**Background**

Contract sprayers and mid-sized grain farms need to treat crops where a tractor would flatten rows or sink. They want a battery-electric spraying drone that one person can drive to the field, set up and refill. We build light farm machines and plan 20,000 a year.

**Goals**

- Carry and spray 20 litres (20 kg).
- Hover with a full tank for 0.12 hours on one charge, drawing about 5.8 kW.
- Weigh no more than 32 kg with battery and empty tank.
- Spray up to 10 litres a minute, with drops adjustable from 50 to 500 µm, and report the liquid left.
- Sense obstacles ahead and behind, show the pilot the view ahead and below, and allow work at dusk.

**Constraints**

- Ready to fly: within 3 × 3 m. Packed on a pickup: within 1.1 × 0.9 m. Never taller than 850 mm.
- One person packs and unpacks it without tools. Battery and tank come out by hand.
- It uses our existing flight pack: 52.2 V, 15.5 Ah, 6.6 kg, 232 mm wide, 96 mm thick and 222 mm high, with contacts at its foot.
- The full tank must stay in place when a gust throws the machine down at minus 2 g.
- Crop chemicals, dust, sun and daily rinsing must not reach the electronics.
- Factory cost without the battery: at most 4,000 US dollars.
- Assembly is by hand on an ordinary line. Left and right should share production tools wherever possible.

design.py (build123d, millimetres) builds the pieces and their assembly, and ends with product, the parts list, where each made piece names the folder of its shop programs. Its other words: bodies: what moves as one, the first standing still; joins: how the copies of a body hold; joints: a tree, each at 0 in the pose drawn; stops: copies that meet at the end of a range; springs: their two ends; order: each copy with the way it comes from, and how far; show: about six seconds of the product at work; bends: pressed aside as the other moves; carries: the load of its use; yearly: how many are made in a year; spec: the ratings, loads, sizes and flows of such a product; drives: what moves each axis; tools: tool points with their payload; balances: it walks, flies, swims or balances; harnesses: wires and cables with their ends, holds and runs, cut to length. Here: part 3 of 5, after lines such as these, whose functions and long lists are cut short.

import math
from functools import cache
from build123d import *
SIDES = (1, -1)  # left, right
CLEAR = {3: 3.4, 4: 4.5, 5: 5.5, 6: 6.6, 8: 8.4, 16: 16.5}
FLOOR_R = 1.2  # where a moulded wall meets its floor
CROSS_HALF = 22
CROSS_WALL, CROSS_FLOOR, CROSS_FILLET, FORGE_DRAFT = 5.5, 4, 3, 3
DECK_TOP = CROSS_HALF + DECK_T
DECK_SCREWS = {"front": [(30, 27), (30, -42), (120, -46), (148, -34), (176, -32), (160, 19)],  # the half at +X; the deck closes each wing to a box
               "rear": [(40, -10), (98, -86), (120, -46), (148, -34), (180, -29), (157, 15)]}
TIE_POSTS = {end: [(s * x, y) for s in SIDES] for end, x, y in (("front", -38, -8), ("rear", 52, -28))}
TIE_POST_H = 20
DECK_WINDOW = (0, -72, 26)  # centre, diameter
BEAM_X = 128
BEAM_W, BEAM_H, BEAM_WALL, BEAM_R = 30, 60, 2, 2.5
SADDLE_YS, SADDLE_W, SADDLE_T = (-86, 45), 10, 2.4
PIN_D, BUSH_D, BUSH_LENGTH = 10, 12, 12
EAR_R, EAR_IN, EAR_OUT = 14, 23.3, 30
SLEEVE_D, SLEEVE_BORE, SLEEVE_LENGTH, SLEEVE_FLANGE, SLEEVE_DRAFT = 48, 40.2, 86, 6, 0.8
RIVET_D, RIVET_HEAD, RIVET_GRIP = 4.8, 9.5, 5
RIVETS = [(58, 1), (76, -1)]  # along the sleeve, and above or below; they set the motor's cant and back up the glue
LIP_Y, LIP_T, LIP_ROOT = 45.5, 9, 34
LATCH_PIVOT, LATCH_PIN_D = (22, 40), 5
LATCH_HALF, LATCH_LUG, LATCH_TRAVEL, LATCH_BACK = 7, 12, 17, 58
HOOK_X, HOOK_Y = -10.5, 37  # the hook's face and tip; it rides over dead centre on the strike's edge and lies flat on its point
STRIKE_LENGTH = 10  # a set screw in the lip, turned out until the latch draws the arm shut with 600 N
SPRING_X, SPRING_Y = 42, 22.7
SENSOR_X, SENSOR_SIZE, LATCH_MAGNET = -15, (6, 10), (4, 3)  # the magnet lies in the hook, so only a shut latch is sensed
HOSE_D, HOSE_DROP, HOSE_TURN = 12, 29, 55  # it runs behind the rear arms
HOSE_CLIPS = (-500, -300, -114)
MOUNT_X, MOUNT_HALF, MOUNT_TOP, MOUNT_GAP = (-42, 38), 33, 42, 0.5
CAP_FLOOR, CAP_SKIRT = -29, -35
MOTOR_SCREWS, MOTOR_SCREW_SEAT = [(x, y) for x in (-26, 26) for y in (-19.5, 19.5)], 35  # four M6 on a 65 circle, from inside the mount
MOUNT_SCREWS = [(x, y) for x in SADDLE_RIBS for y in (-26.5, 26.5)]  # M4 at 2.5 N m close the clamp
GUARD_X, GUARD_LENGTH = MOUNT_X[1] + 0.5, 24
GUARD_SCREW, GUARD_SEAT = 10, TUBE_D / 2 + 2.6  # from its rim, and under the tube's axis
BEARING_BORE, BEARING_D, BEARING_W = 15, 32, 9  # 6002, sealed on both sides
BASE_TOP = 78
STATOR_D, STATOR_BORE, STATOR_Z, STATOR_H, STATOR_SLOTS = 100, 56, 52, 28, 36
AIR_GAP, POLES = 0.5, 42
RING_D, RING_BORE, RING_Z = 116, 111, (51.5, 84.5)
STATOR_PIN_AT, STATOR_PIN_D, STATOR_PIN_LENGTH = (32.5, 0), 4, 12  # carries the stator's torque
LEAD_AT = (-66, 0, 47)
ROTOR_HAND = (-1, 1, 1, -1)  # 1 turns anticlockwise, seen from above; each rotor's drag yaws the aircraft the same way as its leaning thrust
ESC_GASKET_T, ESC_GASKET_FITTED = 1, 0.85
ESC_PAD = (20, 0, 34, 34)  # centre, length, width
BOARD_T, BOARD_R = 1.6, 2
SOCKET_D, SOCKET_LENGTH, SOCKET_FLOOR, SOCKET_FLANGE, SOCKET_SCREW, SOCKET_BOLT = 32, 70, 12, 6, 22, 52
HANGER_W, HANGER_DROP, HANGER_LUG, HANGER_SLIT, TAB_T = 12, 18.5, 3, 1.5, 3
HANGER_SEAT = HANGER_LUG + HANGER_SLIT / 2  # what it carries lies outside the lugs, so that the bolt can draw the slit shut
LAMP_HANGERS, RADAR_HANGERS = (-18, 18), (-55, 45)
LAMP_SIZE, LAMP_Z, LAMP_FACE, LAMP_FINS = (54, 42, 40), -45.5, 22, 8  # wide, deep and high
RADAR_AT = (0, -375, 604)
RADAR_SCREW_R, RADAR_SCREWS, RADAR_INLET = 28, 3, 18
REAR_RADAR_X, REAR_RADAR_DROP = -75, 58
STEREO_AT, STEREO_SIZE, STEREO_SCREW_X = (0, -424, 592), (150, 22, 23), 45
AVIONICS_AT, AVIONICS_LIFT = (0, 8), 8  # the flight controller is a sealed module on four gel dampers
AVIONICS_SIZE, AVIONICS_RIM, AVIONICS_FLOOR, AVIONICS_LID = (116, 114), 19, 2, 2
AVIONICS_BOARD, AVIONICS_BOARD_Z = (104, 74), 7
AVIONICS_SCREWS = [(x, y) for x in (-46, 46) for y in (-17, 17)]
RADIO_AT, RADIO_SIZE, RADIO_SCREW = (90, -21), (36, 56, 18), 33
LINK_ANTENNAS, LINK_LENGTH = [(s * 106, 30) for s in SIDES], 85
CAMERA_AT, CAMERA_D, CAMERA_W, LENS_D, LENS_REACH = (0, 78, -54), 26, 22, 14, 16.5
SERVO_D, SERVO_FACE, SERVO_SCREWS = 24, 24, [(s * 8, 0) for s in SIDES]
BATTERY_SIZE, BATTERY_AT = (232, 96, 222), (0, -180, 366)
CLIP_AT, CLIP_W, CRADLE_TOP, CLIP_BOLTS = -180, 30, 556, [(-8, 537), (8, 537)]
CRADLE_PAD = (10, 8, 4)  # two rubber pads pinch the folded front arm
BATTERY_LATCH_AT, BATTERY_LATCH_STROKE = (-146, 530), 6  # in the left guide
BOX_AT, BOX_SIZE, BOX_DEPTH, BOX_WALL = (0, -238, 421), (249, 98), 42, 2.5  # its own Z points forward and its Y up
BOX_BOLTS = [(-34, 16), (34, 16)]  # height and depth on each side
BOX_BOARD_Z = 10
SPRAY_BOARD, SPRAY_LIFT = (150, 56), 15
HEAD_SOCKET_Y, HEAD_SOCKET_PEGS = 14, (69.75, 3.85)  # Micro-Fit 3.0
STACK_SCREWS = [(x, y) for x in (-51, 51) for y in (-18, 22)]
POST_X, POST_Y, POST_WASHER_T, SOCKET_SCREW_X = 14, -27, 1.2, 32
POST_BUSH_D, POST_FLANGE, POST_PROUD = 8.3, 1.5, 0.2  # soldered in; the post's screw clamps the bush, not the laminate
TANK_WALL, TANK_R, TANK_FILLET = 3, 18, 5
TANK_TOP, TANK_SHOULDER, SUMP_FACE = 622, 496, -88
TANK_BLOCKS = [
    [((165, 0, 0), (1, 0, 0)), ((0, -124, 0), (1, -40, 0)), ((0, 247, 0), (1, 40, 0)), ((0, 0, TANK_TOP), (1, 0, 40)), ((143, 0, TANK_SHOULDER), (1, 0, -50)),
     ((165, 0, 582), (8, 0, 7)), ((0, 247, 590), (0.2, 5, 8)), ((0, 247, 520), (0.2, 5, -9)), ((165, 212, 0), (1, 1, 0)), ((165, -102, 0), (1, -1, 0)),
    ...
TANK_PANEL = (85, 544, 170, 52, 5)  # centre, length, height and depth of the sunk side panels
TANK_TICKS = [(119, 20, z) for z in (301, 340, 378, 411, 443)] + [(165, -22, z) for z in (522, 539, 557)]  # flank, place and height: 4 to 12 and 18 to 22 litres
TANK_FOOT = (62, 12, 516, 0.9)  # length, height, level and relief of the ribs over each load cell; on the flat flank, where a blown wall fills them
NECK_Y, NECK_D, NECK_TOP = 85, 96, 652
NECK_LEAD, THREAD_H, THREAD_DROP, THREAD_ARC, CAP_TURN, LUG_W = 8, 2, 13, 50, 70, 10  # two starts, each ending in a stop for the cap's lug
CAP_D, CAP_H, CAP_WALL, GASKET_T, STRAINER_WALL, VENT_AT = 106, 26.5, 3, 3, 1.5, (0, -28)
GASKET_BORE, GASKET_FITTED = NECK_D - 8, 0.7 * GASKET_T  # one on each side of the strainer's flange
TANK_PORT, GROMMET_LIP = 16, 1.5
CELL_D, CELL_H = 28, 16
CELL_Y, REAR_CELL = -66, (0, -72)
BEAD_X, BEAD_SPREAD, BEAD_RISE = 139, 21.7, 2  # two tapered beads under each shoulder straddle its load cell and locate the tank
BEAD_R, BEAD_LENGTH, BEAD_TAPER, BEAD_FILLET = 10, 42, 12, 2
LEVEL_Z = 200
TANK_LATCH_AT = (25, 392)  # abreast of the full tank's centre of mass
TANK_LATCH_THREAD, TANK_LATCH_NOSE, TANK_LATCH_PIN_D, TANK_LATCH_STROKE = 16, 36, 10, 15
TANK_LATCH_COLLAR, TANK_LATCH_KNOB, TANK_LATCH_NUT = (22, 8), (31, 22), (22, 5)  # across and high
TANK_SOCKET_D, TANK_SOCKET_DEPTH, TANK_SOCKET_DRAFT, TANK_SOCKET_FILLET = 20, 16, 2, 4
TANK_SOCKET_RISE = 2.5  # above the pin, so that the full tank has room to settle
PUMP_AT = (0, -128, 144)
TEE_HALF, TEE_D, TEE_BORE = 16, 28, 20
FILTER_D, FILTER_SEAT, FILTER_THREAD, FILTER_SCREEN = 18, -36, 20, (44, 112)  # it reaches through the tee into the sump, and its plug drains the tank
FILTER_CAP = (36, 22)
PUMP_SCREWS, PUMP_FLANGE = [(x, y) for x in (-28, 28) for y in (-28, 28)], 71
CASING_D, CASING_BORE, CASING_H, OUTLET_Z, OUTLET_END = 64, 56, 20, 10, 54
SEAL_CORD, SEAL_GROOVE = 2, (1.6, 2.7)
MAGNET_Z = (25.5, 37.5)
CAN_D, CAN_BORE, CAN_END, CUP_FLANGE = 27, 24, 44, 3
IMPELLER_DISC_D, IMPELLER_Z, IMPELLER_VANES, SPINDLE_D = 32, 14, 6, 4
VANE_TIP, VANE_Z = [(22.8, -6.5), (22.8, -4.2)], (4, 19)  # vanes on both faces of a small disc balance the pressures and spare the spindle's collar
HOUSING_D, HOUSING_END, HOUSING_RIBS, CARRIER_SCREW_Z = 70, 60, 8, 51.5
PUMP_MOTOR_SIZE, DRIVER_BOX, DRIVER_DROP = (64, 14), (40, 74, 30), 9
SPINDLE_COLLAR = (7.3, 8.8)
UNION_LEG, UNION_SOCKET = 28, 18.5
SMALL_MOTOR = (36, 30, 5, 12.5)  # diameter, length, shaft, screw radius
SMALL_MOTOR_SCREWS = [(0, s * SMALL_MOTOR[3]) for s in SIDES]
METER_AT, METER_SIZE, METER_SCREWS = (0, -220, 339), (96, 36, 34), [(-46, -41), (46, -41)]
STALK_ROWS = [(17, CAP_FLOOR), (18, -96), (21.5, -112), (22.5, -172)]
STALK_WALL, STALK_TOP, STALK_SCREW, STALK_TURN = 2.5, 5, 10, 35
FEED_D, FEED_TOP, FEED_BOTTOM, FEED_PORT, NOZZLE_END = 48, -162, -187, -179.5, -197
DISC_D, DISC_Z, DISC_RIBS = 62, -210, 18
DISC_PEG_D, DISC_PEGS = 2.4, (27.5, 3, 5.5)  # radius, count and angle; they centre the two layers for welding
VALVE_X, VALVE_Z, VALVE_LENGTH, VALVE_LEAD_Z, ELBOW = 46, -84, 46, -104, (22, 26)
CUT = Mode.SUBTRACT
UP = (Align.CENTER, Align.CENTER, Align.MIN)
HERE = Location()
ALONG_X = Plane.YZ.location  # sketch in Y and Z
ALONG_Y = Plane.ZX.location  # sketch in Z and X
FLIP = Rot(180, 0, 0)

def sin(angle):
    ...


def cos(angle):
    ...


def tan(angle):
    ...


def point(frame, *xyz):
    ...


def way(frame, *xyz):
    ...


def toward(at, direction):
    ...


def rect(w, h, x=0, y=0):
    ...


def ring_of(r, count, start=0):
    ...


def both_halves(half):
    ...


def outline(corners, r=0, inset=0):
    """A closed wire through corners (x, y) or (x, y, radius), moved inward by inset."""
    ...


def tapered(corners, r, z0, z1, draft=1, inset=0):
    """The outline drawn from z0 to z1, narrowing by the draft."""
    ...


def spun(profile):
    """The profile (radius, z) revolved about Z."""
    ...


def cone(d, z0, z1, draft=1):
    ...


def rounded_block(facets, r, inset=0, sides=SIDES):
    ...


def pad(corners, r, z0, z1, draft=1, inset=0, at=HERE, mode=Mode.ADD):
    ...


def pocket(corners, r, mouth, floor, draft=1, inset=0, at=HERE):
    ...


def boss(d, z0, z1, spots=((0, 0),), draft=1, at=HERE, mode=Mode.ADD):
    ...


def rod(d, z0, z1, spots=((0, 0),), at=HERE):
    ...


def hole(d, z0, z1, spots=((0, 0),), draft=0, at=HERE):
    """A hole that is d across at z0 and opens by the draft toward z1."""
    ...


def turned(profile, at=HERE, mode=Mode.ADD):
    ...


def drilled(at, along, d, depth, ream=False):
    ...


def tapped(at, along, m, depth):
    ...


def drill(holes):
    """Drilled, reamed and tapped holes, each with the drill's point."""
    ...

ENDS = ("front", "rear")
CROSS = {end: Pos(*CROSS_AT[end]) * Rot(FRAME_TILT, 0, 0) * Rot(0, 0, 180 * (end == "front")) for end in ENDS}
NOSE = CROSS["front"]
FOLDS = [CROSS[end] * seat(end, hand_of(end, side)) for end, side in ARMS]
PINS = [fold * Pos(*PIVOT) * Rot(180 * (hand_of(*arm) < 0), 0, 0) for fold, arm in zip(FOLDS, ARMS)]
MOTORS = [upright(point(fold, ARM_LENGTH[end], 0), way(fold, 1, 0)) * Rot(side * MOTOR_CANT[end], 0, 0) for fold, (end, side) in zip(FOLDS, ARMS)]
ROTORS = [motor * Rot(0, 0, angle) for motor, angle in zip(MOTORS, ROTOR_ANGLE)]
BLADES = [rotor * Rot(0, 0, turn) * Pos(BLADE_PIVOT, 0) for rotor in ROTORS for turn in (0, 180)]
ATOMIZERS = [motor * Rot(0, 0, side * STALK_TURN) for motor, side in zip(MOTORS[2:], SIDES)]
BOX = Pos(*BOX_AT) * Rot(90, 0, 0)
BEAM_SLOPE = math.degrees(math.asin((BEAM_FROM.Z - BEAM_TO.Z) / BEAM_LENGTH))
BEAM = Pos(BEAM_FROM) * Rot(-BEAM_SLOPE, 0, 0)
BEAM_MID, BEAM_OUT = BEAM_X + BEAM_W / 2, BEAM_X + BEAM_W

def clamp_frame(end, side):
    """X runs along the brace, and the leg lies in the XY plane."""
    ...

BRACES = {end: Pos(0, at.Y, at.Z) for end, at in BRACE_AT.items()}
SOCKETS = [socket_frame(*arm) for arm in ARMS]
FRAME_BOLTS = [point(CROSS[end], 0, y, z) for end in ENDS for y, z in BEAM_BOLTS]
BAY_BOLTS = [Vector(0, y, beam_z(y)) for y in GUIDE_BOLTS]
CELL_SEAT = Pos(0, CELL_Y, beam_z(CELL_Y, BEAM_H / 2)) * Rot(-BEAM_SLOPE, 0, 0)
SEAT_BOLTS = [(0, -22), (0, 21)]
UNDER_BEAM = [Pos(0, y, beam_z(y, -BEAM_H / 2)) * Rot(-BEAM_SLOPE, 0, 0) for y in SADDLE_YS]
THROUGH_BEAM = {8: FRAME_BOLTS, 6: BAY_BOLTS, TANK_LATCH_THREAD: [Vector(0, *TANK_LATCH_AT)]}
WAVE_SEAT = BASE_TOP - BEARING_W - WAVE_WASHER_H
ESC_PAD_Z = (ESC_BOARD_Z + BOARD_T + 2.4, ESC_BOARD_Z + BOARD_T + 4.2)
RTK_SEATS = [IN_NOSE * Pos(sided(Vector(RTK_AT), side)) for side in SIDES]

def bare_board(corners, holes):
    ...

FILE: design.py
@cache
def make_spray_board():
    pegs = [(s * HEAD_SOCKET_PEGS[0], HEAD_SOCKET_Y + v * HEAD_SOCKET_PEGS[1], 3) for s in SIDES for v in SIDES]
    return bare_board(rect(*SPRAY_BOARD), [(x, y, 3.2) for x, y in STACK_SCREWS] + pegs)


@cache
def make_avionics_board():
    return bare_board(rect(*AVIONICS_BOARD), [(x, y, 3.2) for x, y in AVIONICS_SCREWS])


# ---------------------------------------------------------------- tank


def neck_thread():
    flanks = outline([(NECK_D / 2 - 0.5, -0.1), (NECK_D / 2 + THREAD_H, 0.3), (NECK_D / 2 + THREAD_H, 1.6), (NECK_D / 2 - 0.5, 3.1)])
    start = Solid.make_loft([Rot(0, 0, angle) * Pos(0, 0, NECK_LEAD * angle / 360) * (Plane.XZ * flanks) for angle in range(-THREAD_ARC, THREAD_ARC + 1, 10)])
    stop = ALONG_X * tapered(rect(3, 9.5, -LUG_W / 2 - 1.5, -1.25), 1, NECK_D / 2 - 1.2, NECK_D / 2 + THREAD_H - 0.5)
    return [Pos(0, NECK_Y, NECK_TOP - THREAD_DROP) * Rot(0, 0, turn) * rib for turn in (0, 180) for rib in (start, stop)]


def tank_bead(r):
    tip, root = r / sin(BEAD_TAPER), -BEAD_LENGTH
    return spun([(0, root), ((tip - root) * tan(BEAD_TAPER), root), ((tip - r) * tan(BEAD_TAPER), r, r - 1), (0, r)])


def tank_socket(inset):
    """The mould's peg for a latch socket. Z runs into the flank."""
    r, floor, slope = TANK_SOCKET_D / 2 + inset, TANK_SOCKET_DEPTH + inset, tan(TANK_SOCKET_DRAFT)
    return spun([(0, -1), (r + slope, -1), (r - floor * slope, floor, TANK_SOCKET_FILLET + inset), (0, floor)])

@cache
def tank_body(inset=0, neck_top=NECK_TOP):
    y, z, long, high, deep = TANK_PANEL
    upper, waist, step, sump = [rounded_block(facets, TANK_R, inset) for facets in TANK_BLOCKS]
    with BuildPart() as body:
        add(waist)
        for joined in (step, sump, upper, Pos(0, NECK_Y) * cone(NECK_D - 2 * inset, TANK_TOP - 22, neck_top, 0)):
            add(joined)
            fillet(body.edges(Select.NEW), TANK_FILLET + inset)
        flank, waist_flank = (facets[0][0][0] for facets in TANK_BLOCKS[:2])
        for s in SIDES:
            add(Pos(0, 0, TANK_SOCKET_RISE) * toward((s * waist_flank, *TANK_LATCH_AT), (-s, 0, 0)) * tank_socket(inset), mode=CUT)
            fillet(body.edges(Select.NEW), TANK_SOCKET_FILLET - inset)
            for v in SIDES:
                add(toward((s * BEAD_X, CELL_Y + v * BEAD_SPREAD, TANK_SHOULDER + BEAD_RISE), (s, 0, 0)) * tank_bead(BEAD_R - inset))
                fillet(body.edges(Select.NEW), BEAD_FILLET + inset)
            pocket(rect(long, high, y, z), 18, s * (flank + 1 - inset), s * (flank - deep - inset), 62, -0.25 * inset, ALONG_X)
            if not inset:
                pad(rect(*TANK_FOOT[:2], CELL_Y, TANK_FOOT[2]), 3, s * (flank - 1), s * (flank + TANK_FOOT[3]), 10, at=ALONG_X)
                for n in range(-2, 3):
                    pocket(rect(10.5, 8, CELL_Y + 12 * n, TANK_FOOT[2]), 1, s * (flank + TANK_FOOT[3]), s * (flank + 0.1), 10, at=ALONG_X)
                for x, tick_y, tick_z in TANK_TICKS:
                    pocket(rect(16, 1.5, tick_y, tick_z), 0, s * x, s * (x - 0.25), 20, at=ALONG_X)
        if not inset:
            add(neck_thread())
    return body.part


def tank_holes():
    return [drilled((0, SUMP_FACE, PUMP_AT[2]), (0, 1, 0), TEE_BORE, 10), drilled((0, SUMP_FACE, LEVEL_Z), (0, 1, 0), TANK_PORT, 10)]


@cache
def make_tank():
    with BuildPart() as tank:
        add(tank_body())
        add(tank_body(TANK_WALL, NECK_TOP + 1), mode=CUT)
        drill(tank_holes())
    return tank.part


CAP_RIM = STRAINER_WALL + GASKET_FITTED + CAP_WALL - CAP_H
LUG_TOP = -THREAD_DROP - CAP_RIM - GASKET_FITTED - 0.3
LUGS = [rect(THREAD_H + 0.2, LUG_W, s * (NECK_D / 2 + 0.5 + THREAD_H / 2)) for s in SIDES]
LUG_WINDOWS = [tapered(lug, 0, LUG_TOP, CAP_H + 1, -3.2) & tapered(rect(NECK_D + 2 * THREAD_H + 1.2, CAP_D), 0, LUG_TOP, CAP_H + 1, -0.6) for lug in LUGS]


@cache
def make_filler_cap():
    r, bore, under = CAP_D / 2, NECK_D / 2 + THREAD_H + 0.55, CAP_H - CAP_WALL
    with BuildPart() as cap:
        turned([(bore, 0), (r + 0.2, 0), (r - 0.1, CAP_H, 2), (0, CAP_H), (0, under), (bore - 0.22, under)])
        for lug in LUGS:  # they run under the neck's thread
            pad(lug, 0, LUG_TOP, 0)
        add(LUG_WINDOWS, mode=CUT)
        boss(5, 0, CAP_H - 5, ring_of(r + 0.3, 16), 2)  # grips
        pad(rect(3, 3, r + 1.4), 0, 0, 2.5)  # flat for the gate
        hole(TANK_PORT, under, CAP_H, [VENT_AT])
    return cap.part


@cache
def make_cap_gasket():
    with BuildPart() as gasket:
        Cylinder(NECK_D / 2 - 0.5, GASKET_T, align=UP)
        Cylinder(GASKET_BORE / 2, GASKET_T, align=UP, mode=CUT)
    return gasket.part


@cache
def make_strainer():
    r, deep = NECK_D / 2 - TANK_WALL - 1, 45
    with BuildPart() as strainer:
        turned([(NECK_D / 2 - 0.5, 0), (NECK_D / 2 - 0.52, STRAINER_WALL), (GASKET_BORE / 2, STRAINER_WALL), (GASKET_BORE / 2, STRAINER_WALL + 1),
                (r - STRAINER_WALL + 0.1, STRAINER_WALL + 1), (r - 4 - STRAINER_WALL, STRAINER_WALL - deep, 2), (0, STRAINER_WALL - deep), (0, -deep), (r - 4, -deep, 3.5), (r, 0)])
        with BuildSketch(Plane.XY.offset(-deep)):
            with PolarLocations(28, 30):
                Rectangle(15, 1.5)
            with PolarLocations(12, 12):
                Rectangle(10, 1.5)
        extrude(amount=STRAINER_WALL, mode=CUT)
    return strainer.part


def cell_seat_section():
    top, slope = TANK_SHOULDER - CELL_H - CELL_SEAT.position.Z, Rot(-BEAM_SLOPE, 0, 0)
    on_beam = lambda y, z: tuple(point(slope, 0, y, z))[1:]
    return [on_beam(-27, 0), on_beam(27, 0), on_beam(27, 4), on_beam(11, 4), (11, top), (-11, top), on_beam(-14, 4), on_beam(-27, 4)]


def cell_seat_holes():
    slope = Rot(-BEAM_SLOPE, 0, 0)
    return [drilled(point(slope, *spot, 4), way(slope, 0, 0, -1), CLEAR[4], 5) for spot in SEAT_BOLTS] + [tapped((0, 0, cell_seat_section()[4][1]), (0, 0, -1), 5, 10)]


@cache
def make_cell_seat():
    with BuildPart() as cell_seat:
        pad(cell_seat_section(), 0, -BEAM_W / 2, BEAM_W / 2, 0, at=ALONG_X)
        drill(cell_seat_holes())
    return cell_seat.part


# ---------------------------------------------------------------- pumps

TEE_REACH = SUMP_FACE - PUMP_AT[1]
TEE_PASSAGE = ALONG_X * cone(TEE_BORE - 1, TEE_REACH, 0, 0.6)
FILTER_PASSAGE = ALONG_X * cone(FILTER_D + 0.4, FILTER_SEAT, 0, 0.6)
FILTER_PORT = [{**tapped((FILTER_SEAT, 0, 0), (1, 0, 0), FILTER_THREAD, 14), "depth": -FILTER_SEAT}]
OUTLET = Pos(0, 0, OUTLET_Z) * ALONG_Y
OUTLET_PASSAGE = OUTLET * cone(7.6, OUTLET_END, CASING_BORE / 2 - 2, 0.6)


@cache
def make_pump_tee(moulded=False):
    r, (gap, deep) = TEE_BORE / 2, SEAL_GROOVE
    with BuildPart() as tee:
        for s in SIDES:
            boss(TEE_D, 0, s * TEE_HALF)
            pad(rect(PUMP_FLANGE, PUMP_FLANGE), 6, 0, s * 1.6, 3)
            boss(9.6, 0, s * TEE_HALF, PUMP_SCREWS)
        turned([(0, 0), (12.5, 0), (12.5, TEE_REACH - 3.5), (18, TEE_REACH - 3), (18, TEE_REACH), (0, TEE_REACH)], ALONG_X)  # hot-plate welded to the sump
        rod(27, 0, FILTER_SEAT, at=ALONG_X)
        for s in SIDES:
            turned([(0, 0), (r - 0.1, 0), (r + 0.05, s * (TEE_HALF - deep)), (r + gap, s * (TEE_HALF - deep)), (r + gap, s * TEE_HALF), (0, s * TEE_HALF)], mode=CUT)
            hole(3.1, 0, s * TEE_HALF, PUMP_SCREWS, 0.6)
        add([TEE_PASSAGE, FILTER_PASSAGE], mode=CUT)
        if not moulded:
            drill(FILTER_PORT)
    return tee.part


@cache
def make_pump_casing():
    r, (gap, deep) = CASING_BORE / 2, SEAL_GROOVE
    with BuildPart() as casing:
        for z in (0, CASING_H):
            boss(CASING_D, OUTLET_Z, z)
            boss(10, OUTLET_Z, z, PUMP_SCREWS)
            pad(rect(PUMP_FLANGE, PUMP_FLANGE), 6, OUTLET_Z, OUTLET_Z + math.copysign(1.6, z - OUTLET_Z), 3)
            with PolarLocations(CASING_D / 2 + 2, 4, 45):  # webs to the screws' posts
                pad(rect(8, 3.4), 0, OUTLET_Z, z)
        boss(TEE_BORE - 0.05, 0, -6, draft=0.6)  # inlet spigot
        rod(HOSE_D, r - 1, OUTLET_END, at=OUTLET)
        turned([(0, 3), (r - 0.2, 3, 1), (r, CASING_H - deep), (r + gap, CASING_H - deep), (r + gap, CASING_H), (0, CASING_H)], mode=CUT)
        hole(14.6, 3, -6, draft=0.6)
        with PolarLocations(5.2, 3, 30):  # a spider in the inlet holds the spindle against the impeller's thrust
            pad(rect(5.6, 1.8), 0, 3, -4, 1.5)
        boss(7.4, 3, -4, draft=6)
        boss(7.4, 3, SPINDLE_COLLAR[0] - 0.2)
        hole(2.6, 0.8, -4, draft=2)
        hole(SPINDLE_D + 0.15, 3.3, SPINDLE_COLLAR[0], draft=0.6)
        for z in (0, CASING_H):
            hole(4.5, OUTLET_Z, z, PUMP_SCREWS, 0.6)
        add(OUTLET_PASSAGE, mode=CUT)
    return casing.part


@cache
def make_pump_cup():
    r, flange = CASING_BORE / 2 - 0.05, CASING_H + CUP_FLANGE
    with BuildPart() as cup:
        pad(rect(PUMP_FLANGE, PUMP_FLANGE), 6, CASING_H, flange)
        boss(CAN_D + 0.4, flange, CAN_END, draft=0.6)
        fillet(cup.edges().filter_by(GeomType.CIRCLE).filter_by_position(Axis.Z, flange - 0.1, flange + 0.1).sort_by(SortBy.LENGTH)[-1], FLOOR_R)
        turned([(r - 2, CASING_H), (r, CASING_H), (r - 0.05, CASING_H - 3.4), (r - 1.9, CASING_H - 3.4)])
        hole(CAN_BORE - 0.4, CAN_END - 1.6, CASING_H, draft=0.6)
        boss(8.4, CAN_END - 1, MAGNET_Z[1] + 0.5)
        hole(SPINDLE_D - 0.03, CAN_END - 1.2, MAGNET_Z[1])
        hole(4.5, CASING_H, flange, PUMP_SCREWS, 1)
    return cup.part


IMPELLER_BORE = [drilled((0, 0, MAGNET_Z[1]), (0, 0, -1), SPINDLE_D + 0.1, 31, ream=True)]


@cache
def make_impeller(moulded=False):
    with BuildPart() as impeller:
        boss(IMPELLER_DISC_D, IMPELLER_Z, IMPELLER_Z + 2)
        boss(12.2, IMPELLER_Z, MAGNET_Z[1], draft=0.55)
        boss(9, IMPELLER_Z, 9, draft=2)
        with PolarLocations(0, IMPELLER_VANES):
            for z in VANE_Z:
                pad([(7, 1.5), (15, 0, 12), *VANE_TIP, (15.8, 1.8, 14), (7.2, 3.3)], 0, IMPELLER_Z, z)
        for z in (9, MAGNET_Z[1]):
            hole(3.2, IMPELLER_Z, z, draft=0.6)
        if not moulded:
            drill(IMPELLER_BORE)
    return impeller.part


HOUSING_DRAIN = [drilled((0, 1 - HOUSING_D / 2, CARRIER_SCREW_Z), (0, 1, 0), 4, 6)]  # the key reaches the carrier's set screw through it


@cache
def make_pump_housing(moulded=False):
    r, flange = HOUSING_D / 2, CASING_H + CUP_FLANGE
    with BuildPart() as housing:
        pad(rect(PUMP_FLANGE, PUMP_FLANGE), 6, flange, flange + 3.5)
        turned([(0, flange), (r, flange), (r - 2, HOUSING_END), (0, HOUSING_END)])
        with PolarLocations(r, HOUSING_RIBS, 180 / HOUSING_RIBS):
            pad(rect(5, 2.6), 0, flange, HOUSING_END - 6, 0.6)
        turned([(0, flange), (r - 2.5, flange), (r - 4.4, HOUSING_END - 3, 1.5), (0, HOUSING_END - 3)], mode=CUT)
        hole(4.5, flange, flange + 3.5, PUMP_SCREWS, 1)
        hole(13, HOUSING_END - 3, HOUSING_END, draft=1)
        hole(CLEAR[3], HOUSING_END - 3, HOUSING_END, SMALL_MOTOR_SCREWS, 1)
        if not moulded:
            drill(HOUSING_DRAIN)
    return housing.part


CARRIER_OUTSIDE = [(5.5, 55), (6, 54.5), (6, 48), (18.5, 48), (19, 47.5), (19, MAGNET_Z[0])]
CARRIER_INSIDE = [(17.9, MAGNET_Z[0]), (17.55, MAGNET_Z[0] + 0.4), (17.55, MAGNET_Z[1]), (16.5, MAGNET_Z[1]), (16.5, 45.5)]
CARRIER_SCREW = [tapped((0, -6, CARRIER_SCREW_Z), (0, 1, 0), 3, 5.2)]


@cache
def make_magnet_carrier():
    bore = SMALL_MOTOR[2] / 2 + 0.01
    with BuildPart() as carrier:
        turned([(bore, 55), *CARRIER_OUTSIDE, *CARRIER_INSIDE, (bore, 45.5)])
        drill(CARRIER_SCREW)
    return carrier.part


# ---------------------------------------------------------------- atomizers

STALK_END = STALK_ROWS[-1][1]
RING_SCREW_Z, VALVE_SCREW_Z = (FEED_TOP + STALK_END) / 2, VALVE_Z + 7


def stalk_holes():
    return ([drilled((s * STALK_ROWS[-1][0], 0, RING_SCREW_Z), (-s, 0, 0), CLEAR[3], 4) for s in SIDES]
            + [drilled((18, 0, VALVE_SCREW_Z), (-1, 0, 0), 2.3, 7.5), drilled((20.5, 0, VALVE_LEAD_Z), (-1, 0, 0), 5, 6)])


@cache
def make_atomizer_stalk(moulded=False):
    (top_r, top), *middle, (end_r, end) = STALK_ROWS
    with BuildPart() as stalk:
        turned([(0, top), (top_r, top, 1), *[(r, z, 12) for r, z in middle], (end_r, end), (end_r - STALK_WALL, end),
                *[(r - STALK_WALL, z, 12) for r, z in middle[::-1]], (top_r - STALK_WALL, top - STALK_TOP), (0, top - STALK_TOP)])
        pad(rect(5.4, 7, 13.7), 1.5, top - 2, VALVE_SCREW_Z - 4, 0.6)  # takes the valve's screw
        hole(9, top - STALK_TOP, top, draft=1)
        hole(CLEAR[4], top - STALK_TOP, top, ring_of(STALK_SCREW, 2, 90), 1)
        if not moulded:
            drill(stalk_holes())
    return stalk.part


FEED_SPIGOT = STALK_ROWS[-1][0] - STALK_WALL - 0.35
FEED_UPPER = [(FEED_SPIGOT - 0.5, FEED_TOP), (FEED_SPIGOT, FEED_TOP - 0.5), (FEED_SPIGOT, STALK_END), (FEED_D / 2 - 0.5, STALK_END), (FEED_D / 2, STALK_END - 0.5)]
FEED_LOWER = [(8.5, NOZZLE_END), (9, NOZZLE_END + 0.5), (9, FEED_BOTTOM), (FEED_D / 2 - 1, FEED_BOTTOM), (FEED_D / 2, FEED_BOTTOM + 1)]
FEED_CHAMBER, SHAFT_SEAL = (14, -174), (12, 4)


def feed_holes():
    return ([tapped((FEED_D / 2, 0, FEED_PORT), (-1, 0, 0), 10, 11.5), drilled((FEED_D / 2, 0, FEED_PORT), (-1, 0, 0), 7, 19)]
            + [drilled((x, y, FEED_TOP), (0, 0, -1), CLEAR[3], FEED_TOP - FEED_BOTTOM + 1) for x, y in SMALL_MOTOR_SCREWS]
            + [tapped((s * FEED_SPIGOT, 0, RING_SCREW_Z), (-s, 0, 0), 3, 7) for s in SIDES])


@cache
def make_feed_ring():
    with BuildPart() as ring:
        turned([(0, FEED_TOP), *FEED_UPPER, *FEED_LOWER[::-1], (0, NOZZLE_END)])
        hole(FEED_CHAMBER[0], NOZZLE_END, FEED_CHAMBER[1])
        hole(SHAFT_SEAL[0], FEED_TOP, FEED_TOP - SHAFT_SEAL[1])
        hole(6, FEED_TOP, NOZZLE_END)
        drill(feed_holes())
    return ring.part


@cache
def make_lower_disc():
    r = DISC_D / 2
    with BuildPart() as disc:
        boss(DISC_D, DISC_Z, DISC_Z - 2)
        boss(11, DISC_Z, NOZZLE_END - 2)
        with PolarLocations(0, DISC_RIBS):
            pad([(14, -0.7), (r - 1, 2.3), (r - 1.2, 3.7), (13.8, 0.7)], 0, DISC_Z, DISC_Z + 3, 2)
        boss(DISC_PEG_D, DISC_Z, DISC_Z + 5, ring_of(*DISC_PEGS), 0.6)
        hole(SMALL_MOTOR[2] + 0.04, DISC_Z, NOZZLE_END, draft=0.6)
        pad(rect(2, 5, 3.02), 0, DISC_Z, NOZZLE_END - 2.5, 0.6)  # the shaft's flat drives it
        hole(3.2, DISC_Z, DISC_Z - 2, draft=1)
    return disc.part


@cache
def make_upper_disc():
    r, z = DISC_D / 2, DISC_Z + 3
    with BuildPart() as disc:
        turned([(r, z), (r - 0.03, z + 2), (24, z + 2, 4), (20, z + 17, 3), (11, z + 17), (10.9, z + 15), (18.4, z + 15, 1), (22.4, z, 6)])
        hole(DISC_PEG_D, z, z + 3, ring_of(*DISC_PEGS))
    return disc.part


# ---------------------------------------------------------------- bought parts

CAP_HEAD = {3: (5.5, 2.5), 4: (7, 3), 5: (8.5, 4), 6: (10, 5), 8: (13, 6)}  # ISO 4762: diameter, key
BUTTON_HEAD = {3: (5.7, 1.65, 2), 4: (7.6, 2.2, 2.5), 6: (10.5, 3.3, 4), 8: (14, 4.4, 5)}  # ISO 7380: diameter, height, key
SHOULDER_SCREW = {8: (6, 11, 13, 5.5), 10: (8, 13, 16, 7)}  # ISO 7379: thread, its length, head, its height
LOCKNUT = {4: (7, 3.2, 5), 6: (10, 5.2, 7), 8: (13, 6.8, 9.2), 12: (18, 10.8, 14.4)}  # ISO 10511: flats, hexagon, height


def hexagon(flats, z0, z1, mode=Mode.ADD):
    pad(ring_of(flats / 2 / cos(30), 6), 0, z0, z1, 0, mode=mode)


def block(size, at=(0, 0, 0), r=0, mode=Mode.ADD):
    pad(rect(size[0], size[1], *at[:2]), r, at[2], at[2] + size[2], 0, mode=mode)


@cache
def make_cap_screw(m, length):
    with BuildPart() as screw:
        turned([(0, -length), (m / 2, -length), (m / 2, 0), (CAP_HEAD[m][0] / 2, 0), (CAP_HEAD[m][0] / 2, m), (0, m)])
        hexagon(CAP_HEAD[m][1], 0.45 * m, m, CUT)
    return screw.part


@cache
def make_button_screw(m, length):
    d, high, key = BUTTON_HEAD[m]
    with BuildPart() as screw:
        turned([(0, -length), (m / 2, -length), (m / 2, 0), (d / 2, 0), (d / 2, 0.35 * high), (0.28 * d, high), (0, high)])
        hexagon(key, 0.4 * high, high, CUT)
    return screw.part


@cache
def make_tapping_screw(d, length):
    with BuildPart() as screw:
        turned([(0, -length), (d / 10, -length), (d / 2, 0.8 * d - length), (d / 2, 0), (0.95 * d, 0), (0.95 * d, 0.48 * d), (0.62 * d, 0.83 * d), (0, 0.83 * d)])
        for size in ((d, d / 4, d), (d / 4, d, d)):
            block(size, (0, 0, 0.4 * d), mode=CUT)
    return screw.part


@cache
def make_locknut(m):
    flats, high, top = LOCKNUT[m]
    with BuildPart() as nut:
        hexagon(flats, 0, high)
        boss(0.94 * flats, high, top, draft=20)
        hole(m, 0, top)
    return nut.part


@cache
def make_thin_nut(m, flats):
    with BuildPart() as nut:
        hexagon(flats, 0, m / 2)
        hole(m, 0, m / 2)
    return nut.part


@cache
def make_ring(bore, d, high):
    """A washer, spacer, seal, ring magnet, bearing ring or pin."""
    with BuildPart() as ring:
        Cylinder(d / 2, high, align=UP)
        if bore:
            Cylinder(bore / 2, high, align=UP, mode=CUT)
    return ring.part


@cache
def make_o_ring(bore):
    with BuildPart() as ring:
        Torus((bore + SEAL_CORD) / 2, SEAL_CORD / 2)
    return ring.part


@cache
def make_clinch_nut(m, shank, d, high=2):
    with BuildPart() as nut:
        turned([(m / 2, -0.9), (shank / 2, -0.9), (shank / 2, 0), (d / 2, 0), (d / 2, high), (m / 2, high)])
    return nut.part


@cache
def make_shoulder_screw(d, grip):
    (m, long, head, high), r = SHOULDER_SCREW[d], d / 2 - 0.02
    with BuildPart() as screw:
        turned([(0, -grip - long), (m / 2, -grip - long), (m / 2, -grip), (r - 0.5, -grip), (r, 0.5 - grip), (r, 0), (head / 2, 0), (head / 2, high), (0, high)])
        hexagon(d / 2, high - 0.4 * d, high, CUT)
    return screw.part


@cache
def make_set_screw(m, length):
    with BuildPart() as screw:
        turned([(0, -length), (0.38 * m, -length), (m / 2, 0.12 * m - length), (m / 2, 0), (0, 0)])
        hexagon(m / 2, -m / 2, 0, CUT)
    return screw.part


@cache
def make_blind_rivet():  # drawn as set
    r, grip = RIVET_D / 2, RIVET_GRIP
    with BuildPart() as rivet:
        turned([(0, -grip - 3.5), (r + 0.8, -grip - 3.5), (r + 0.8, -grip - 0.1), (r, -grip), (r, 0), (RIVET_HEAD / 2, 0), (RIVET_HEAD / 2, 0.4), (r, 1.3), (0, 1.3)])
        hole(2.7, -1, 1.3)
    return rivet.part


@cache
def make_hinge_bush():
    with BuildPart() as bush:
        turned([(PIN_D / 2 + 0.02, -BUSH_LENGTH), (BUSH_D / 2, -BUSH_LENGTH), (BUSH_D / 2, 0), (9, 0), (9, 1), (PIN_D / 2 + 0.02, 1)])
    return bush.part


@cache
def make_stator():
    with BuildPart() as stator:
        with BuildSketch(Plane.XY.offset(STATOR_Z)):
            Circle(STATOR_D / 2)
            Circle(STATOR_BORE / 2, mode=CUT)
            with PolarLocations(STATOR_D / 2, STATOR_SLOTS, 180 / STATOR_SLOTS):
                Rectangle(3, 2, mode=CUT)
        extrude(amount=STATOR_H)
        with BuildSketch(Plane.XY.offset(STATOR_Z - 3)):  # coils
            with PolarLocations(44, STATOR_SLOTS):
                Rectangle(9, 6.2)
        extrude(amount=STATOR_H + 6)
        block((26, 18, 5.5), (LEAD_AT[0] + 13, 0, MOUNT_TOP + 2.2), 2)  # lead-out grommet
        hole(STATOR_PIN_D + 0.1, STATOR_Z, STATOR_Z + STATOR_PIN_LENGTH / 2 + 1, [STATOR_PIN_AT])
    return stator.part


@cache
def make_rotor_magnets():
    with BuildPart() as magnets:
        with BuildSketch(Plane.XY.offset(STATOR_Z)):
            Circle(RING_BORE / 2 - 0.05)
            Circle(STATOR_D / 2 + AIR_GAP, mode=CUT)
            with PolarLocations(STATOR_D / 2, POLES):
                Rectangle(9, 1.2, mode=CUT)
        extrude(amount=STATOR_H)
    return magnets.part


@cache
def make_small_motor():
    """The shaft leaves the face at Z = 0 toward -Z."""
    d, long, shaft, _ = SMALL_MOTOR
    with BuildPart() as motor:
        turned([(0, 0), (d / 2, 0), (d / 2, long, 3), (0, long)])
        hole(shaft + 0.1, 0, long - 4)
        hole(3, 0, 7, SMALL_MOTOR_SCREWS)
    return motor.part


@cache
def make_pump_motor():
    """A flat motor with its driver's box on the back. The shaft leaves the face at Z = 0 toward -Z."""
    (d, long), (wide, high, deep) = PUMP_MOTOR_SIZE, DRIVER_BOX
    with BuildPart() as motor:
        pad(rect(wide, high, 0, -DRIVER_DROP), 11, 3, deep, 0)
        chamfer(motor.edges().group_by(Axis.Z)[-1], 4)
        turned([(0, 0), (d / 2, 0), (d / 2, long - 2), (d / 2 - 2, long), (0, long)])
        rod(5.5, long, long + 2, ring_of((d + wide) / 4 - 1, 2))  # screws of the box
        hole(SMALL_MOTOR[2] + 0.1, 0, deep - 4)
        hole(3, 0, 7, SMALL_MOTOR_SCREWS)
    return motor.part


@cache
def make_small_shaft(reach, flat, end_screw=False):
    with BuildPart() as shaft:
        rod(SMALL_MOTOR[2], SMALL_MOTOR[1] - 4.1, -reach)
        block((2, 6, flat), (3, 0, -reach), mode=CUT)
        if end_screw:
            hole(3, -reach, 8 - reach)
    return shaft.part


@cache
def make_pump_spindle():
    with BuildPart() as spindle:
        rod(SPINDLE_D, CAN_END - 1.2, 3.8)
        rod(7, *SPINDLE_COLLAR)
    return spindle.part


@cache
def make_valve():
    with BuildPart() as valve:
        turned([(0, 0), (10, 0), (10, -10), (13, -10), (13, -34, 2), (8.5, -34), (8.5, -VALVE_LENGTH), (0, -VALVE_LENGTH)], Pos(VALVE_X, 0, VALVE_Z))
        block((20, 12, 4), (28.5, 0, VALVE_Z - 4))
        block((3, 12, 16), (19.4, 0, VALVE_Z - 4))
        hole(3.2, 17, 21, [(0, VALVE_SCREW_Z)], at=ALONG_X)
        hole(7, VALVE_Z, VALVE_Z - VALVE_LENGTH, [(VALVE_X, 0)])
        hole(10, VALVE_Z, VALVE_Z - 11, [(VALVE_X, 0)])
        hole(HOSE_D, VALVE_Z - VALVE_LENGTH, VALVE_Z - VALVE_LENGTH + UNION_SOCKET, [(VALVE_X, 0)])
    return valve.part


@cache
def make_elbow(hose_end=True):
    """The thread points to -Z, the hose leaves along +X; its end in the socket may be drawn with the elbow."""
    high, reach = ELBOW
    with BuildPart() as elbow:
        rod(10, -10, 0)
        hexagon(13, 0, 4)
        turned([(0, 4), (6.5, 4), (6.5, high + 7, 3), (0, high + 7)])
        rod(11, 0, 6, [(0, high)], ALONG_X)
        rod(17, 6, reach, [(0, high)], ALONG_X)
        hole(7, -10, high + 4)
        hole(6.8, 0, reach, [(0, high)], at=ALONG_X)
        if not hose_end:
            hole(HOSE_D, reach - UNION_SOCKET, reach, [(0, high)], at=ALONG_X)
    return elbow.part


METER_PORT_X = TEE_HALF + OUTLET_Z


@cache
def make_flow_meter():
    wide, long, high = METER_SIZE
    with BuildPart() as meter:
        block(METER_SIZE, (0, 0, -high / 2), 5)
        for s, (x, y) in zip(SIDES, METER_SCREWS[::-1]):
            z = BOX_AT[2] + y - METER_AT[2]
            block((10, 2.5, z - 5), (x, 1.25 - long / 2, 10))
            hole(3.2, -long, 0, [(z, x)], at=ALONG_Y)
            rod(17, -high / 2, -high / 2 - 8, [(s * METER_PORT_X, 0)])
            rod(17, s * wide / 2, s * (wide / 2 + 8), at=ALONG_X)
            hole(8, 4.5, -high, [(s * METER_PORT_X, 0)])
            hole(7.8, s * METER_PORT_X, s * wide, at=ALONG_X)
    return meter.part


PUSH_IN_STEM = [(5.5, -10), (6.6, -6.5), (6.6, -6), (6, -6), (6, 0)]  # it squeezes its grommet, and the bead catches behind it


@cache
def make_level_switch():
    with BuildPart() as switch:
        turned([(0, -40), (5.5, -40, 2), *PUSH_IN_STEM, (9, 0), (9, 6, 1), (0, 6)])
    return switch.part


@cache
def make_tank_vent():
    with BuildPart() as vent:
        turned([(0, -10), *PUSH_IN_STEM, (15, 0), (14, 7, 3), (0, 7)])
    return vent.part


@cache
def make_outlet_union():
    """The hose leaves along +X; its end in the socket is drawn with the union."""
    with BuildPart() as union:
        turned([(0, 0), (9.8, 0, 1), (9.8, UNION_LEG + 10.5, 5), (0, UNION_LEG + 10.5)])
        rod(14, 0, 11, [(0, UNION_LEG)], ALONG_X)
        rod(19.6, 11, UNION_LEG, [(0, UNION_LEG)], ALONG_X)
        hole(HOSE_D, 0, UNION_SOCKET)
        hole(9, 0, UNION_LEG + 4.5)
        hole(8, 0, UNION_LEG, [(0, UNION_LEG)], at=ALONG_X)
    return union.part


@cache
def make_outlet_filter():
    """Liquid comes in through the screen, whose mesh is not drawn, and leaves by the two windows toward the pumps."""
    r, (start, end), head = FILTER_D / 2, FILTER_SCREEN, FILTER_SEAT - FILTER_CAP[1]
    with BuildPart() as cartridge:
        turned([(0, head), (FILTER_CAP[0] / 2, head), (FILTER_CAP[0] / 2, FILTER_SEAT), (FILTER_THREAD / 2, FILTER_SEAT), (FILTER_THREAD / 2, FILTER_SEAT + 12),
                (r, FILTER_SEAT + 12), (r, end), (0, end)])
        with PolarLocations(FILTER_CAP[0] / 2, 8):  # grips
            block((5, 5, FILTER_CAP[1] - 4), (0, 0, head))
        hole(FILTER_D - 3, -8, end - 2)
        block((13, 2 * FILTER_D, 14), (0, 0, -7), mode=CUT)
        for size in ((8, 2 * FILTER_D), (2 * FILTER_D, 8)):
            block((*size, end - start - 4), (0, 0, start), mode=CUT)
    return cartridge.part


@cache
def make_load_cell():
    with BuildPart() as cell:
        turned([(0, -7), (2.5, -7), (2.5, 0), (CELL_D / 2, 0), (CELL_D / 2, CELL_H - 4, 1), (8, CELL_H - 3), (7.5, CELL_H - 0.19), (0, CELL_H)])
    return cell.part


CONTACT_BLADES = [(x, -220) for x in range(-30, 31, 12)]
CONTACT_SEAT = BOX_AT[2] + POST_Y + 12
POST_TOP, BUSH_TOP = BOX_BOARD_Z - POST_FLANGE, BOX_BOARD_Z + BOARD_T + POST_PROUD


@cache
def make_battery():
    (wide, thick, high), (_, y, z) = BATTERY_SIZE, BATTERY_AT
    with BuildPart() as battery:
        block(BATTERY_SIZE, BATTERY_AT, 5)
        chamfer(battery.edges().group_by(Axis.Z)[-1], 3)
        pad(rect(150, 44, 0, z + high), 12, -y - 11, -y + 11, 0, at=Plane.XZ.location)  # handle
        pocket(rect(120, 22, 0, z + high + 2), 6, -y - 12, -y + 12, 0, at=Plane.XZ.location)
        block((84, 36, CONTACT_SEAT + 0.5 - z), (0, y - thick / 2, z), mode=CUT)
        for spot in CONTACT_BLADES:
            block((1.7, 10.4, 22), (*spot, CONTACT_SEAT), mode=CUT)
        with Locations((0, y)), GridLocations(14, thick, 13, 2):  # cooling grooves
            block((6, 4, 120), (0, 0, z + 76), mode=CUT)
        rod(14, z + high, z + high + 1.5, [(-95, y)])  # power button
        hole(7, wide / 2, wide / 2 - 5, [BATTERY_LATCH_AT], at=ALONG_X)
    return battery.part


@cache
def make_battery_socket():
    with BuildPart() as socket:
        block((80, 26, 24), (0, BOX_AT[1] + 13, CONTACT_SEAT - 24), 2)
        for spot in CONTACT_BLADES:
            block((1.5, 10, 20), (*spot, CONTACT_SEAT))
        rod(12, 0, POST_TOP, [(s * POST_X, POST_Y) for s in SIDES], BOX)
        rod(5.6, 0, BOX_WALL, [(0, POST_Y)], BOX)  # the data lead's bush
        hole(6, POST_TOP, -4, [(s * POST_X, POST_Y) for s in SIDES], at=BOX)
        hole(4, 0, -10, [(s * SOCKET_SCREW_X, POST_Y) for s in SIDES], at=BOX)
    return socket.part


@cache
def make_post_bush():
    with BuildPart() as bush:
        turned([(3.1, POST_TOP), (6, POST_TOP), (6, BOX_BOARD_Z), (POST_BUSH_D / 2, BOX_BOARD_Z), (POST_BUSH_D / 2, BUSH_TOP), (3.1, BUSH_TOP)])
    return bush.part


@cache
def make_damper():
    with BuildPart() as damper:
        turned([(0, -5), (1.5, -5), (1.5, 0), (4, 0), (4, 1.5), (3.2, AVIONICS_LIFT / 2), (4, AVIONICS_LIFT - 1.5), (4, AVIONICS_LIFT), (0, AVIONICS_LIFT)])
        hole(3, AVIONICS_LIFT, AVIONICS_LIFT - 4)
    return damper.part


@cache
def make_link_antenna():
    with BuildPart() as antenna:
        turned([(0, -8), (3, -8), (3, 0), (7, 0), (7, 12), (5, 16), (4.5, LINK_LENGTH, 3), (0, LINK_LENGTH)])
    return antenna.part


@cache
def make_radar_unit():
    with BuildPart() as radar:
        rod(72, 0, 24)
        block((68, 20, 106), (0, 0, 24), 4)
        hole(4, 0, 9, ring_of(RADAR_SCREW_R, RADAR_SCREWS, 90))
    return radar.part


@cache
def make_stereo_camera():
    """It looks along +Z."""
    wide, deep, high = STEREO_SIZE
    with BuildPart() as camera:
        block((wide, high, deep), r=10)
        chamfer(camera.edges().group_by(Axis.Z)[-1], 2)
        hole(13, deep - 2, deep, [(s * 63, 0) for s in SIDES], 25)
        hole(7, deep - 1, deep, [(s * 29, 0) for s in SIDES])
        hole(4, 0, 10, [(s * STEREO_SCREW_X, 0) for s in SIDES])
        hole(5, deep - 1.2, deep, [(s * 46, 0) for s in SIDES])
        rod(3.8, deep - 1.2, deep - 0.2, [(s * 46, 0) for s in SIDES])  # screws of its face
    return camera.part


@cache
def make_tilt_servo():
    with BuildPart() as servo:
        rod(SERVO_D, CAMERA_W / 2 + 1, SERVO_FACE, at=ALONG_X)
        hole(6.1, 0, SERVO_FACE - 2, at=ALONG_X)
        hole(3, SERVO_FACE, SERVO_FACE - 8, SERVO_SCREWS, at=ALONG_X)
    return servo.part


@cache
def make_pilot_camera():
    half, r = CAMERA_W / 2, LENS_D / 2
    with BuildPart() as camera:
        rod(CAMERA_D, -half, half, at=ALONG_X)
        turned([(0, 8), (r, 8), (r, LENS_REACH), (r - 1.2, LENS_REACH), (r - 2.5, LENS_REACH - 2), (0, LENS_REACH - 1)], ALONG_Y)
        hole(5.92, half, half - 7, at=ALONG_X)
    return camera.part


@cache
def make_rtk_antenna():
    with BuildPart() as antenna:
        turned([(0, -10), (5, -10), (5, 0), (13, 0), (12.5, 27, 3), (0, 27)])
    return antenna.part


@cache
def make_radio_module():
    with BuildPart() as radio:
        block(RADIO_SIZE, r=4)
        block((12, 2 * RADIO_SCREW + 10, 3), r=4)
        with GridLocations(5, 0, 6, 1):
            block((2, RADIO_SIZE[1] - 8, 5), (0, 0, RADIO_SIZE[2]))
        hole(CLEAR[4], 0, 3, [(0, s * RADIO_SCREW) for s in SIDES])
    return radio.part


@cache
def make_lamp():
    """About the brace that it hangs from."""
    (wide, deep, high), front = LAMP_SIZE, Plane.XZ.location
    face, back = rect(wide, high, 0, LAMP_Z), LAMP_FACE - deep
    with BuildPart() as lamp:
        pad(face, 6, LAMP_FACE - 9, LAMP_FACE, 0, at=front)  # bezel
        chamfer(lamp.edges().group_by(Axis.Y)[0], 1)
        pad(face, 6, LAMP_FACE - 9, back, 2, 1, front)
        for x in range(-15, 16, 6):  # between the fins
            pocket(rect(3.5, high, x, LAMP_Z), 0, back, back + LAMP_FINS, 0, at=front)
        for x in LAMP_HANGERS:
            pad(rect(HANGER_W, 20, x, -HANGER_DROP - 4.5), 3, HANGER_SEAT, HANGER_SEAT + TAB_T, 0, at=front)
        hole(CLEAR[4], 0, 10, [(x, -HANGER_DROP) for x in LAMP_HANGERS], at=front)
        pocket(face, 6, LAMP_FACE, LAMP_FACE - 2, 0, 4, front)
        hole(4, LAMP_FACE - 5, LAMP_FACE - 2, [(8.8 * k, LAMP_Z + z) for k in range(-2, 3) for z in (-7, 7)], 33, front)  # reflectors
    return lamp.part

@cache
def make_tie_post():
    with BuildPart() as post:
        block((12, 7, TIE_POST_H), r=1.5)
        block((6, 8, 11), (0, 0, TIE_POST_H - 13), mode=CUT)
        hole(2.3, 0, TIE_POST_H - 13)
    return post.part


@cache
def make_grommet(d, wall, bore):
    r, top = d / 2, wall + GROMMET_LIP
    with BuildPart() as grommet:
        turned([(bore / 2, -GROMMET_LIP), (r, -GROMMET_LIP), (r + 0.8, -0.5), (r + 0.8, 0), (r, 0), (r, wall), (r + 2, wall), (r + 2, top), (bore / 2, top)])
    return grommet.part


@cache
def make_stalk_bush():
    """Lines the wires' way through the stalk's top, the mount cap and the tube."""
    with BuildPart() as bush:
        turned([(3.3, -GROMMET_LIP), (6, -GROMMET_LIP), (6, 0), (4.7, 0), (4.7, 13), (4.3, 16), (3.3, 16)])
    return bush.part


@cache
def make_cradle_pad():
    with BuildPart() as buffer:
        block(CRADLE_PAD, r=1)
    return buffer.part


@cache
def make_battery_latch():
    with BuildPart() as body:
        rod(10, -10, 0)
        hexagon(13, 0, 22)
        hole(6.1, -10, 22)
        hole(8, 2, 4 + BATTERY_LATCH_STROKE)
    return body.part


@cache
def make_battery_latch_pin():
    tip = -10 - BATTERY_LATCH_STROKE
    with BuildPart() as pin:
        turned([(0, tip), (3, tip, 0.8), (3, 2), (3.9, 2), (3.9, 4), (3, 4), (3, 22.5), (6, 22.5), (6, 29), (9, 31, 1), (9, 36, 2), (0, 36)])
    return pin.part


@cache
def make_tank_latch():
    flats, high = TANK_LATCH_COLLAR
    with BuildPart() as body:
        rod(TANK_LATCH_THREAD, -TANK_LATCH_NOSE, 0)
        chamfer(body.edges().group_by(Axis.Z)[0], 0.8)
        hexagon(flats, 0, high)
        hole(TANK_LATCH_PIN_D + 0.1, -TANK_LATCH_NOSE, high)
        hole(TANK_LATCH_PIN_D + 2, -TANK_LATCH_STROKE, 2)
    return body.part


@cache
def make_tank_latch_pin():
    r, tip, stop = TANK_LATCH_PIN_D / 2, -TANK_LATCH_NOSE - TANK_LATCH_STROKE, -TANK_LATCH_STROKE
    (d, high), neck = TANK_LATCH_KNOB, TANK_LATCH_COLLAR[1] + 0.5
    with BuildPart() as pin:
        turned([(0, tip), (r, tip, 0.8), (r, stop), (r + 0.9, stop), (r + 0.9, stop + 2), (r, stop + 2), (r, neck), (0, neck)])
        turned([(0, 0), (0.3 * d, 0), (0.3 * d, 0.55 * high), (d / 2, 0.7 * high, 1), (d / 2, high, 3), (0, high)], Pos(0, 0, neck))
    return pin.part


@cache
def make_tank_latch_nut():
    flats, high = TANK_LATCH_NUT
    with BuildPart() as nut:
        hexagon(flats, 0, high)
        hole(TANK_LATCH_THREAD, 0, high)
    return nut.part


@cache
def make_thermal_pad():  # drawn as squeezed
    with BuildPart() as gap_pad:
        block((*ESC_PAD[2:], ESC_PAD_Z[1] - ESC_PAD_Z[0]), (*ESC_PAD[:2], ESC_PAD_Z[0]), 2)
    return gap_pad.part


# ---------------------------------------------------------------- where each copy lies


def on(frames, spots=((0, 0),), z=0, turn=HERE):
    return [frame * Pos(x, y, z) * turn for frame in frames for x, y in spots]


def across(spots, x, facing=1):
    """Fasteners that lie along X, on the left and then on the right."""
    return [toward((s * x, at.Y, at.Z), (s * facing, 0, 0)) for s in SIDES for at in spots]


def blades(hand):
    return [blade for k, blade in enumerate(BLADES) if ROTOR_HAND[k // 2] == hand]


BEARINGS = [motor * Pos(0, 0, z) for motor in MOTORS for z in (MOUNT_TOP, BASE_TOP - BEARING_W)]
BRACE_ROLL = {end: Plane((0, 0, 0), x_dir=(1, 0, 0), z_dir=way(clamp_frame(end, 1), 0, 0, 1)).location for end in ENDS}
HANGERS = on([BRACES["front"]], [(x, 0) for x in LAMP_HANGERS]) + on([BRACES["rear"]], [(x, 0) for x in RADAR_HANGERS], turn=Rot(90, 0, 0))
LEG_BOLTS = on(SOCKETS, z=SOCKET_BOLT, turn=ALONG_Y)
SOCKET_WAIST = SOCKET_D / 2 - (SOCKET_BOLT + 8.5) * tan(1.5)
HANGER_BOLTS = on(HANGERS, z=-HANGER_DROP, turn=ALONG_Y)
RADARS = [Pos(*RADAR_AT), BRACES["rear"] * Pos(REAR_RADAR_X + TAB_T, 0, -REAR_RADAR_DROP) * ALONG_X]
STEREO = Pos(*STEREO_AT) * Rot(90, 0, 0)
RTKS = [NOSE * top for top in RTK_SEATS]
AVIONICS = NOSE * Pos(*AVIONICS_AT, DECK_TOP + AVIONICS_LIFT)
AVIONICS_TOP = AVIONICS * Pos(0, 0, AVIONICS_RIM + ESC_GASKET_FITTED)
CAMERA = NOSE * Pos(*CAMERA_AT)
CRADLES = [Pos(0, CLIP_AT) * Rot(0, 0, turn) for turn in (0, 180)]
BATTERY_LATCH = Pos(BEAM_X, *BATTERY_LATCH_AT) * ALONG_X
CRADLE_BOLTS = [Vector(0, CLIP_AT + y, z) for y, z in CLIP_BOLTS]
SIDE_BOLTS = [point(BOX, 0, y, z) for y, z in BOX_BOLTS]
POSTS, CONTACT_SCREWS = ([(s * x, POST_Y) for s in SIDES] for x in (POST_X, SOCKET_SCREW_X))
SPRAY_Z = BOX_BOARD_Z + BOARD_T + SPRAY_LIFT
CELL_SEATS = [Pos(s * BEAM_MID, 0) * CELL_SEAT for s in SIDES]
SADDLES = [Pos(s * BEAM_MID, 0) * at * Rot(0, 0, 90 - 90 * s) for s in SIDES for at in UNDER_BEAM]
CELLS = [Pos(s * BEAM_MID, CELL_Y, TANK_SHOULDER - CELL_H) for s in SIDES] + on([CROSS["rear"]], [REAR_CELL], DECK_TOP)
NECK = Pos(0, NECK_Y, NECK_TOP + GASKET_FITTED)
TANK_LATCHES = across(THROUGH_BEAM[TANK_LATCH_THREAD], BEAM_OUT)
LEVEL_PORT = toward((0, SUMP_FACE, LEVEL_Z), (0, -1, 0))
FILLER = NECK * Pos(0, 0, CAP_RIM)
VALVE_ELBOWS = [at * Pos(VALVE_X, 0, VALVE_Z) * Rot(0, 0, 180 - side * STALK_TURN) for at, side in zip(ATOMIZERS, SIDES)]
FEED_ELBOWS = [at * Plane((FEED_D / 2, 0, FEED_PORT), x_dir=(0, 0, 1), z_dir=(1, 0, 0)).location for at in ATOMIZERS]
FEED_TUBE = VALVE_Z - VALVE_LENGTH - FEED_PORT - ELBOW[1] + 2 * UNION_SOCKET

PLACES = {
    "Front cross member": [NOSE],
    "Rear cross member": [CROSS["rear"]],
    "Front deck": [NOSE * Pos(0, 0, CROSS_HALF)],
    "Rear deck": [CROSS["rear"] * Pos(0, 0, CROSS_HALF)],
    "Deck screw": [at for end in ENDS for at in on([CROSS[end]], both_halves(DECK_SCREWS[end]), DECK_TOP)],
    "Left side beam": [Pos(BEAM_MID, 0) * BEAM],
    "Right side beam": [Pos(-BEAM_MID, 0) * BEAM],
    "Crush sleeve": across(FRAME_BOLTS, BEAM_X + BEAM_WALL),
    "Guide sleeve": across(BAY_BOLTS, BEAM_X + BEAM_WALL),
    "Seat sleeve": on(CELL_SEATS, SEAT_BOLTS, -BEAM_H),
    "Frame bolt": across(FRAME_BOLTS, BEAM_OUT),
    "Cable saddle": SADDLES,
    "Saddle screw": on(SADDLES, z=-SADDLE_T, turn=FLIP),
    "Tie post": [at for end in ENDS for at in on([CROSS[end]], TIE_POSTS[end], CROSS_FLOOR - CROSS_HALF)],
    "Tie screw": [at for end in ENDS for at in on([CROSS[end]], TIE_POSTS[end], -CROSS_HALF, FLIP)],
    "Deck grommet": on([NOSE], [DECK_WINDOW[:2]], CROSS_HALF),
    "Hinge bush": [pin * turn * Pos(0, 0, CROSS_HALF) for pin in PINS for turn in (HERE, FLIP)],
    "Hinge pin": on(PINS, z=EAR_OUT),
    "Hinge nut": on(PINS, z=-EAR_OUT, turn=FLIP),
    "Root sleeve": FOLDS,
    "Arm rivet": [fold * toward((x, 0, s * (SLEEVE_D / 2 - (x - RIVET_HEAD / 2) * tan(SLEEVE_DRAFT))), (0, 0, s)) for fold in FOLDS for x, s in RIVETS],
    "Latch lever": FOLDS,
    "Latch pin": on(FOLDS, [LATCH_PIVOT], -LATCH_LUG),
    "Latch spring": on(FOLDS, [(SPRING_X, SPRING_Y)], turn=ALONG_Y),
    "Latch strike": on(FOLDS, [(HOOK_X + STRIKE_LENGTH, LATCH_PIVOT[1])], turn=ALONG_X),
    "Latch magnet": on(FOLDS, [(SENSOR_X, HOOK_Y + 0.2)], turn=ALONG_Y),
    "Latch sensor": on(FOLDS, [(SENSOR_X, LIP_ROOT - SENSOR_SIZE[1])], turn=ALONG_Y),
    "Front arm tube": MOTORS[:2],
    "Rear arm tube": MOTORS[2:],
    "Hose clip": [motor * Pos(x, 0) * ALONG_X * Rot(0, 0, s * HOSE_TURN) for motor, s in zip(MOTORS[2:], SIDES) for x in HOSE_CLIPS],
    "Motor mount": MOTORS,
    "Mount cap": MOTORS,
    "End guard": on(MOTORS, [(GUARD_X, 0)], turn=ALONG_X),
    "Guard screw": on(MOTORS, [(GUARD_X + GUARD_SCREW, 0)], -GUARD_SEAT, FLIP),
    "Motor screw": on(MOTORS, MOTOR_SCREWS, MOTOR_SCREW_SEAT, FLIP),
    "Mount screw": on(MOTORS, MOUNT_SCREWS, CAP_FLOOR, FLIP),
    "Motor base": MOTORS,
    "Stator": MOTORS,
    "Stator pin": on(MOTORS, [STATOR_PIN_AT], STATOR_Z - STATOR_PIN_LENGTH / 2),
    "Rotor magnets": MOTORS,
    "Bearing outer ring": BEARINGS,
    "Bearing inner ring": BEARINGS,
    "Wave washer": on(MOTORS, z=WAVE_SEAT),
    "Motor bell": ROTORS,
    "Rotor ring": ROTORS,
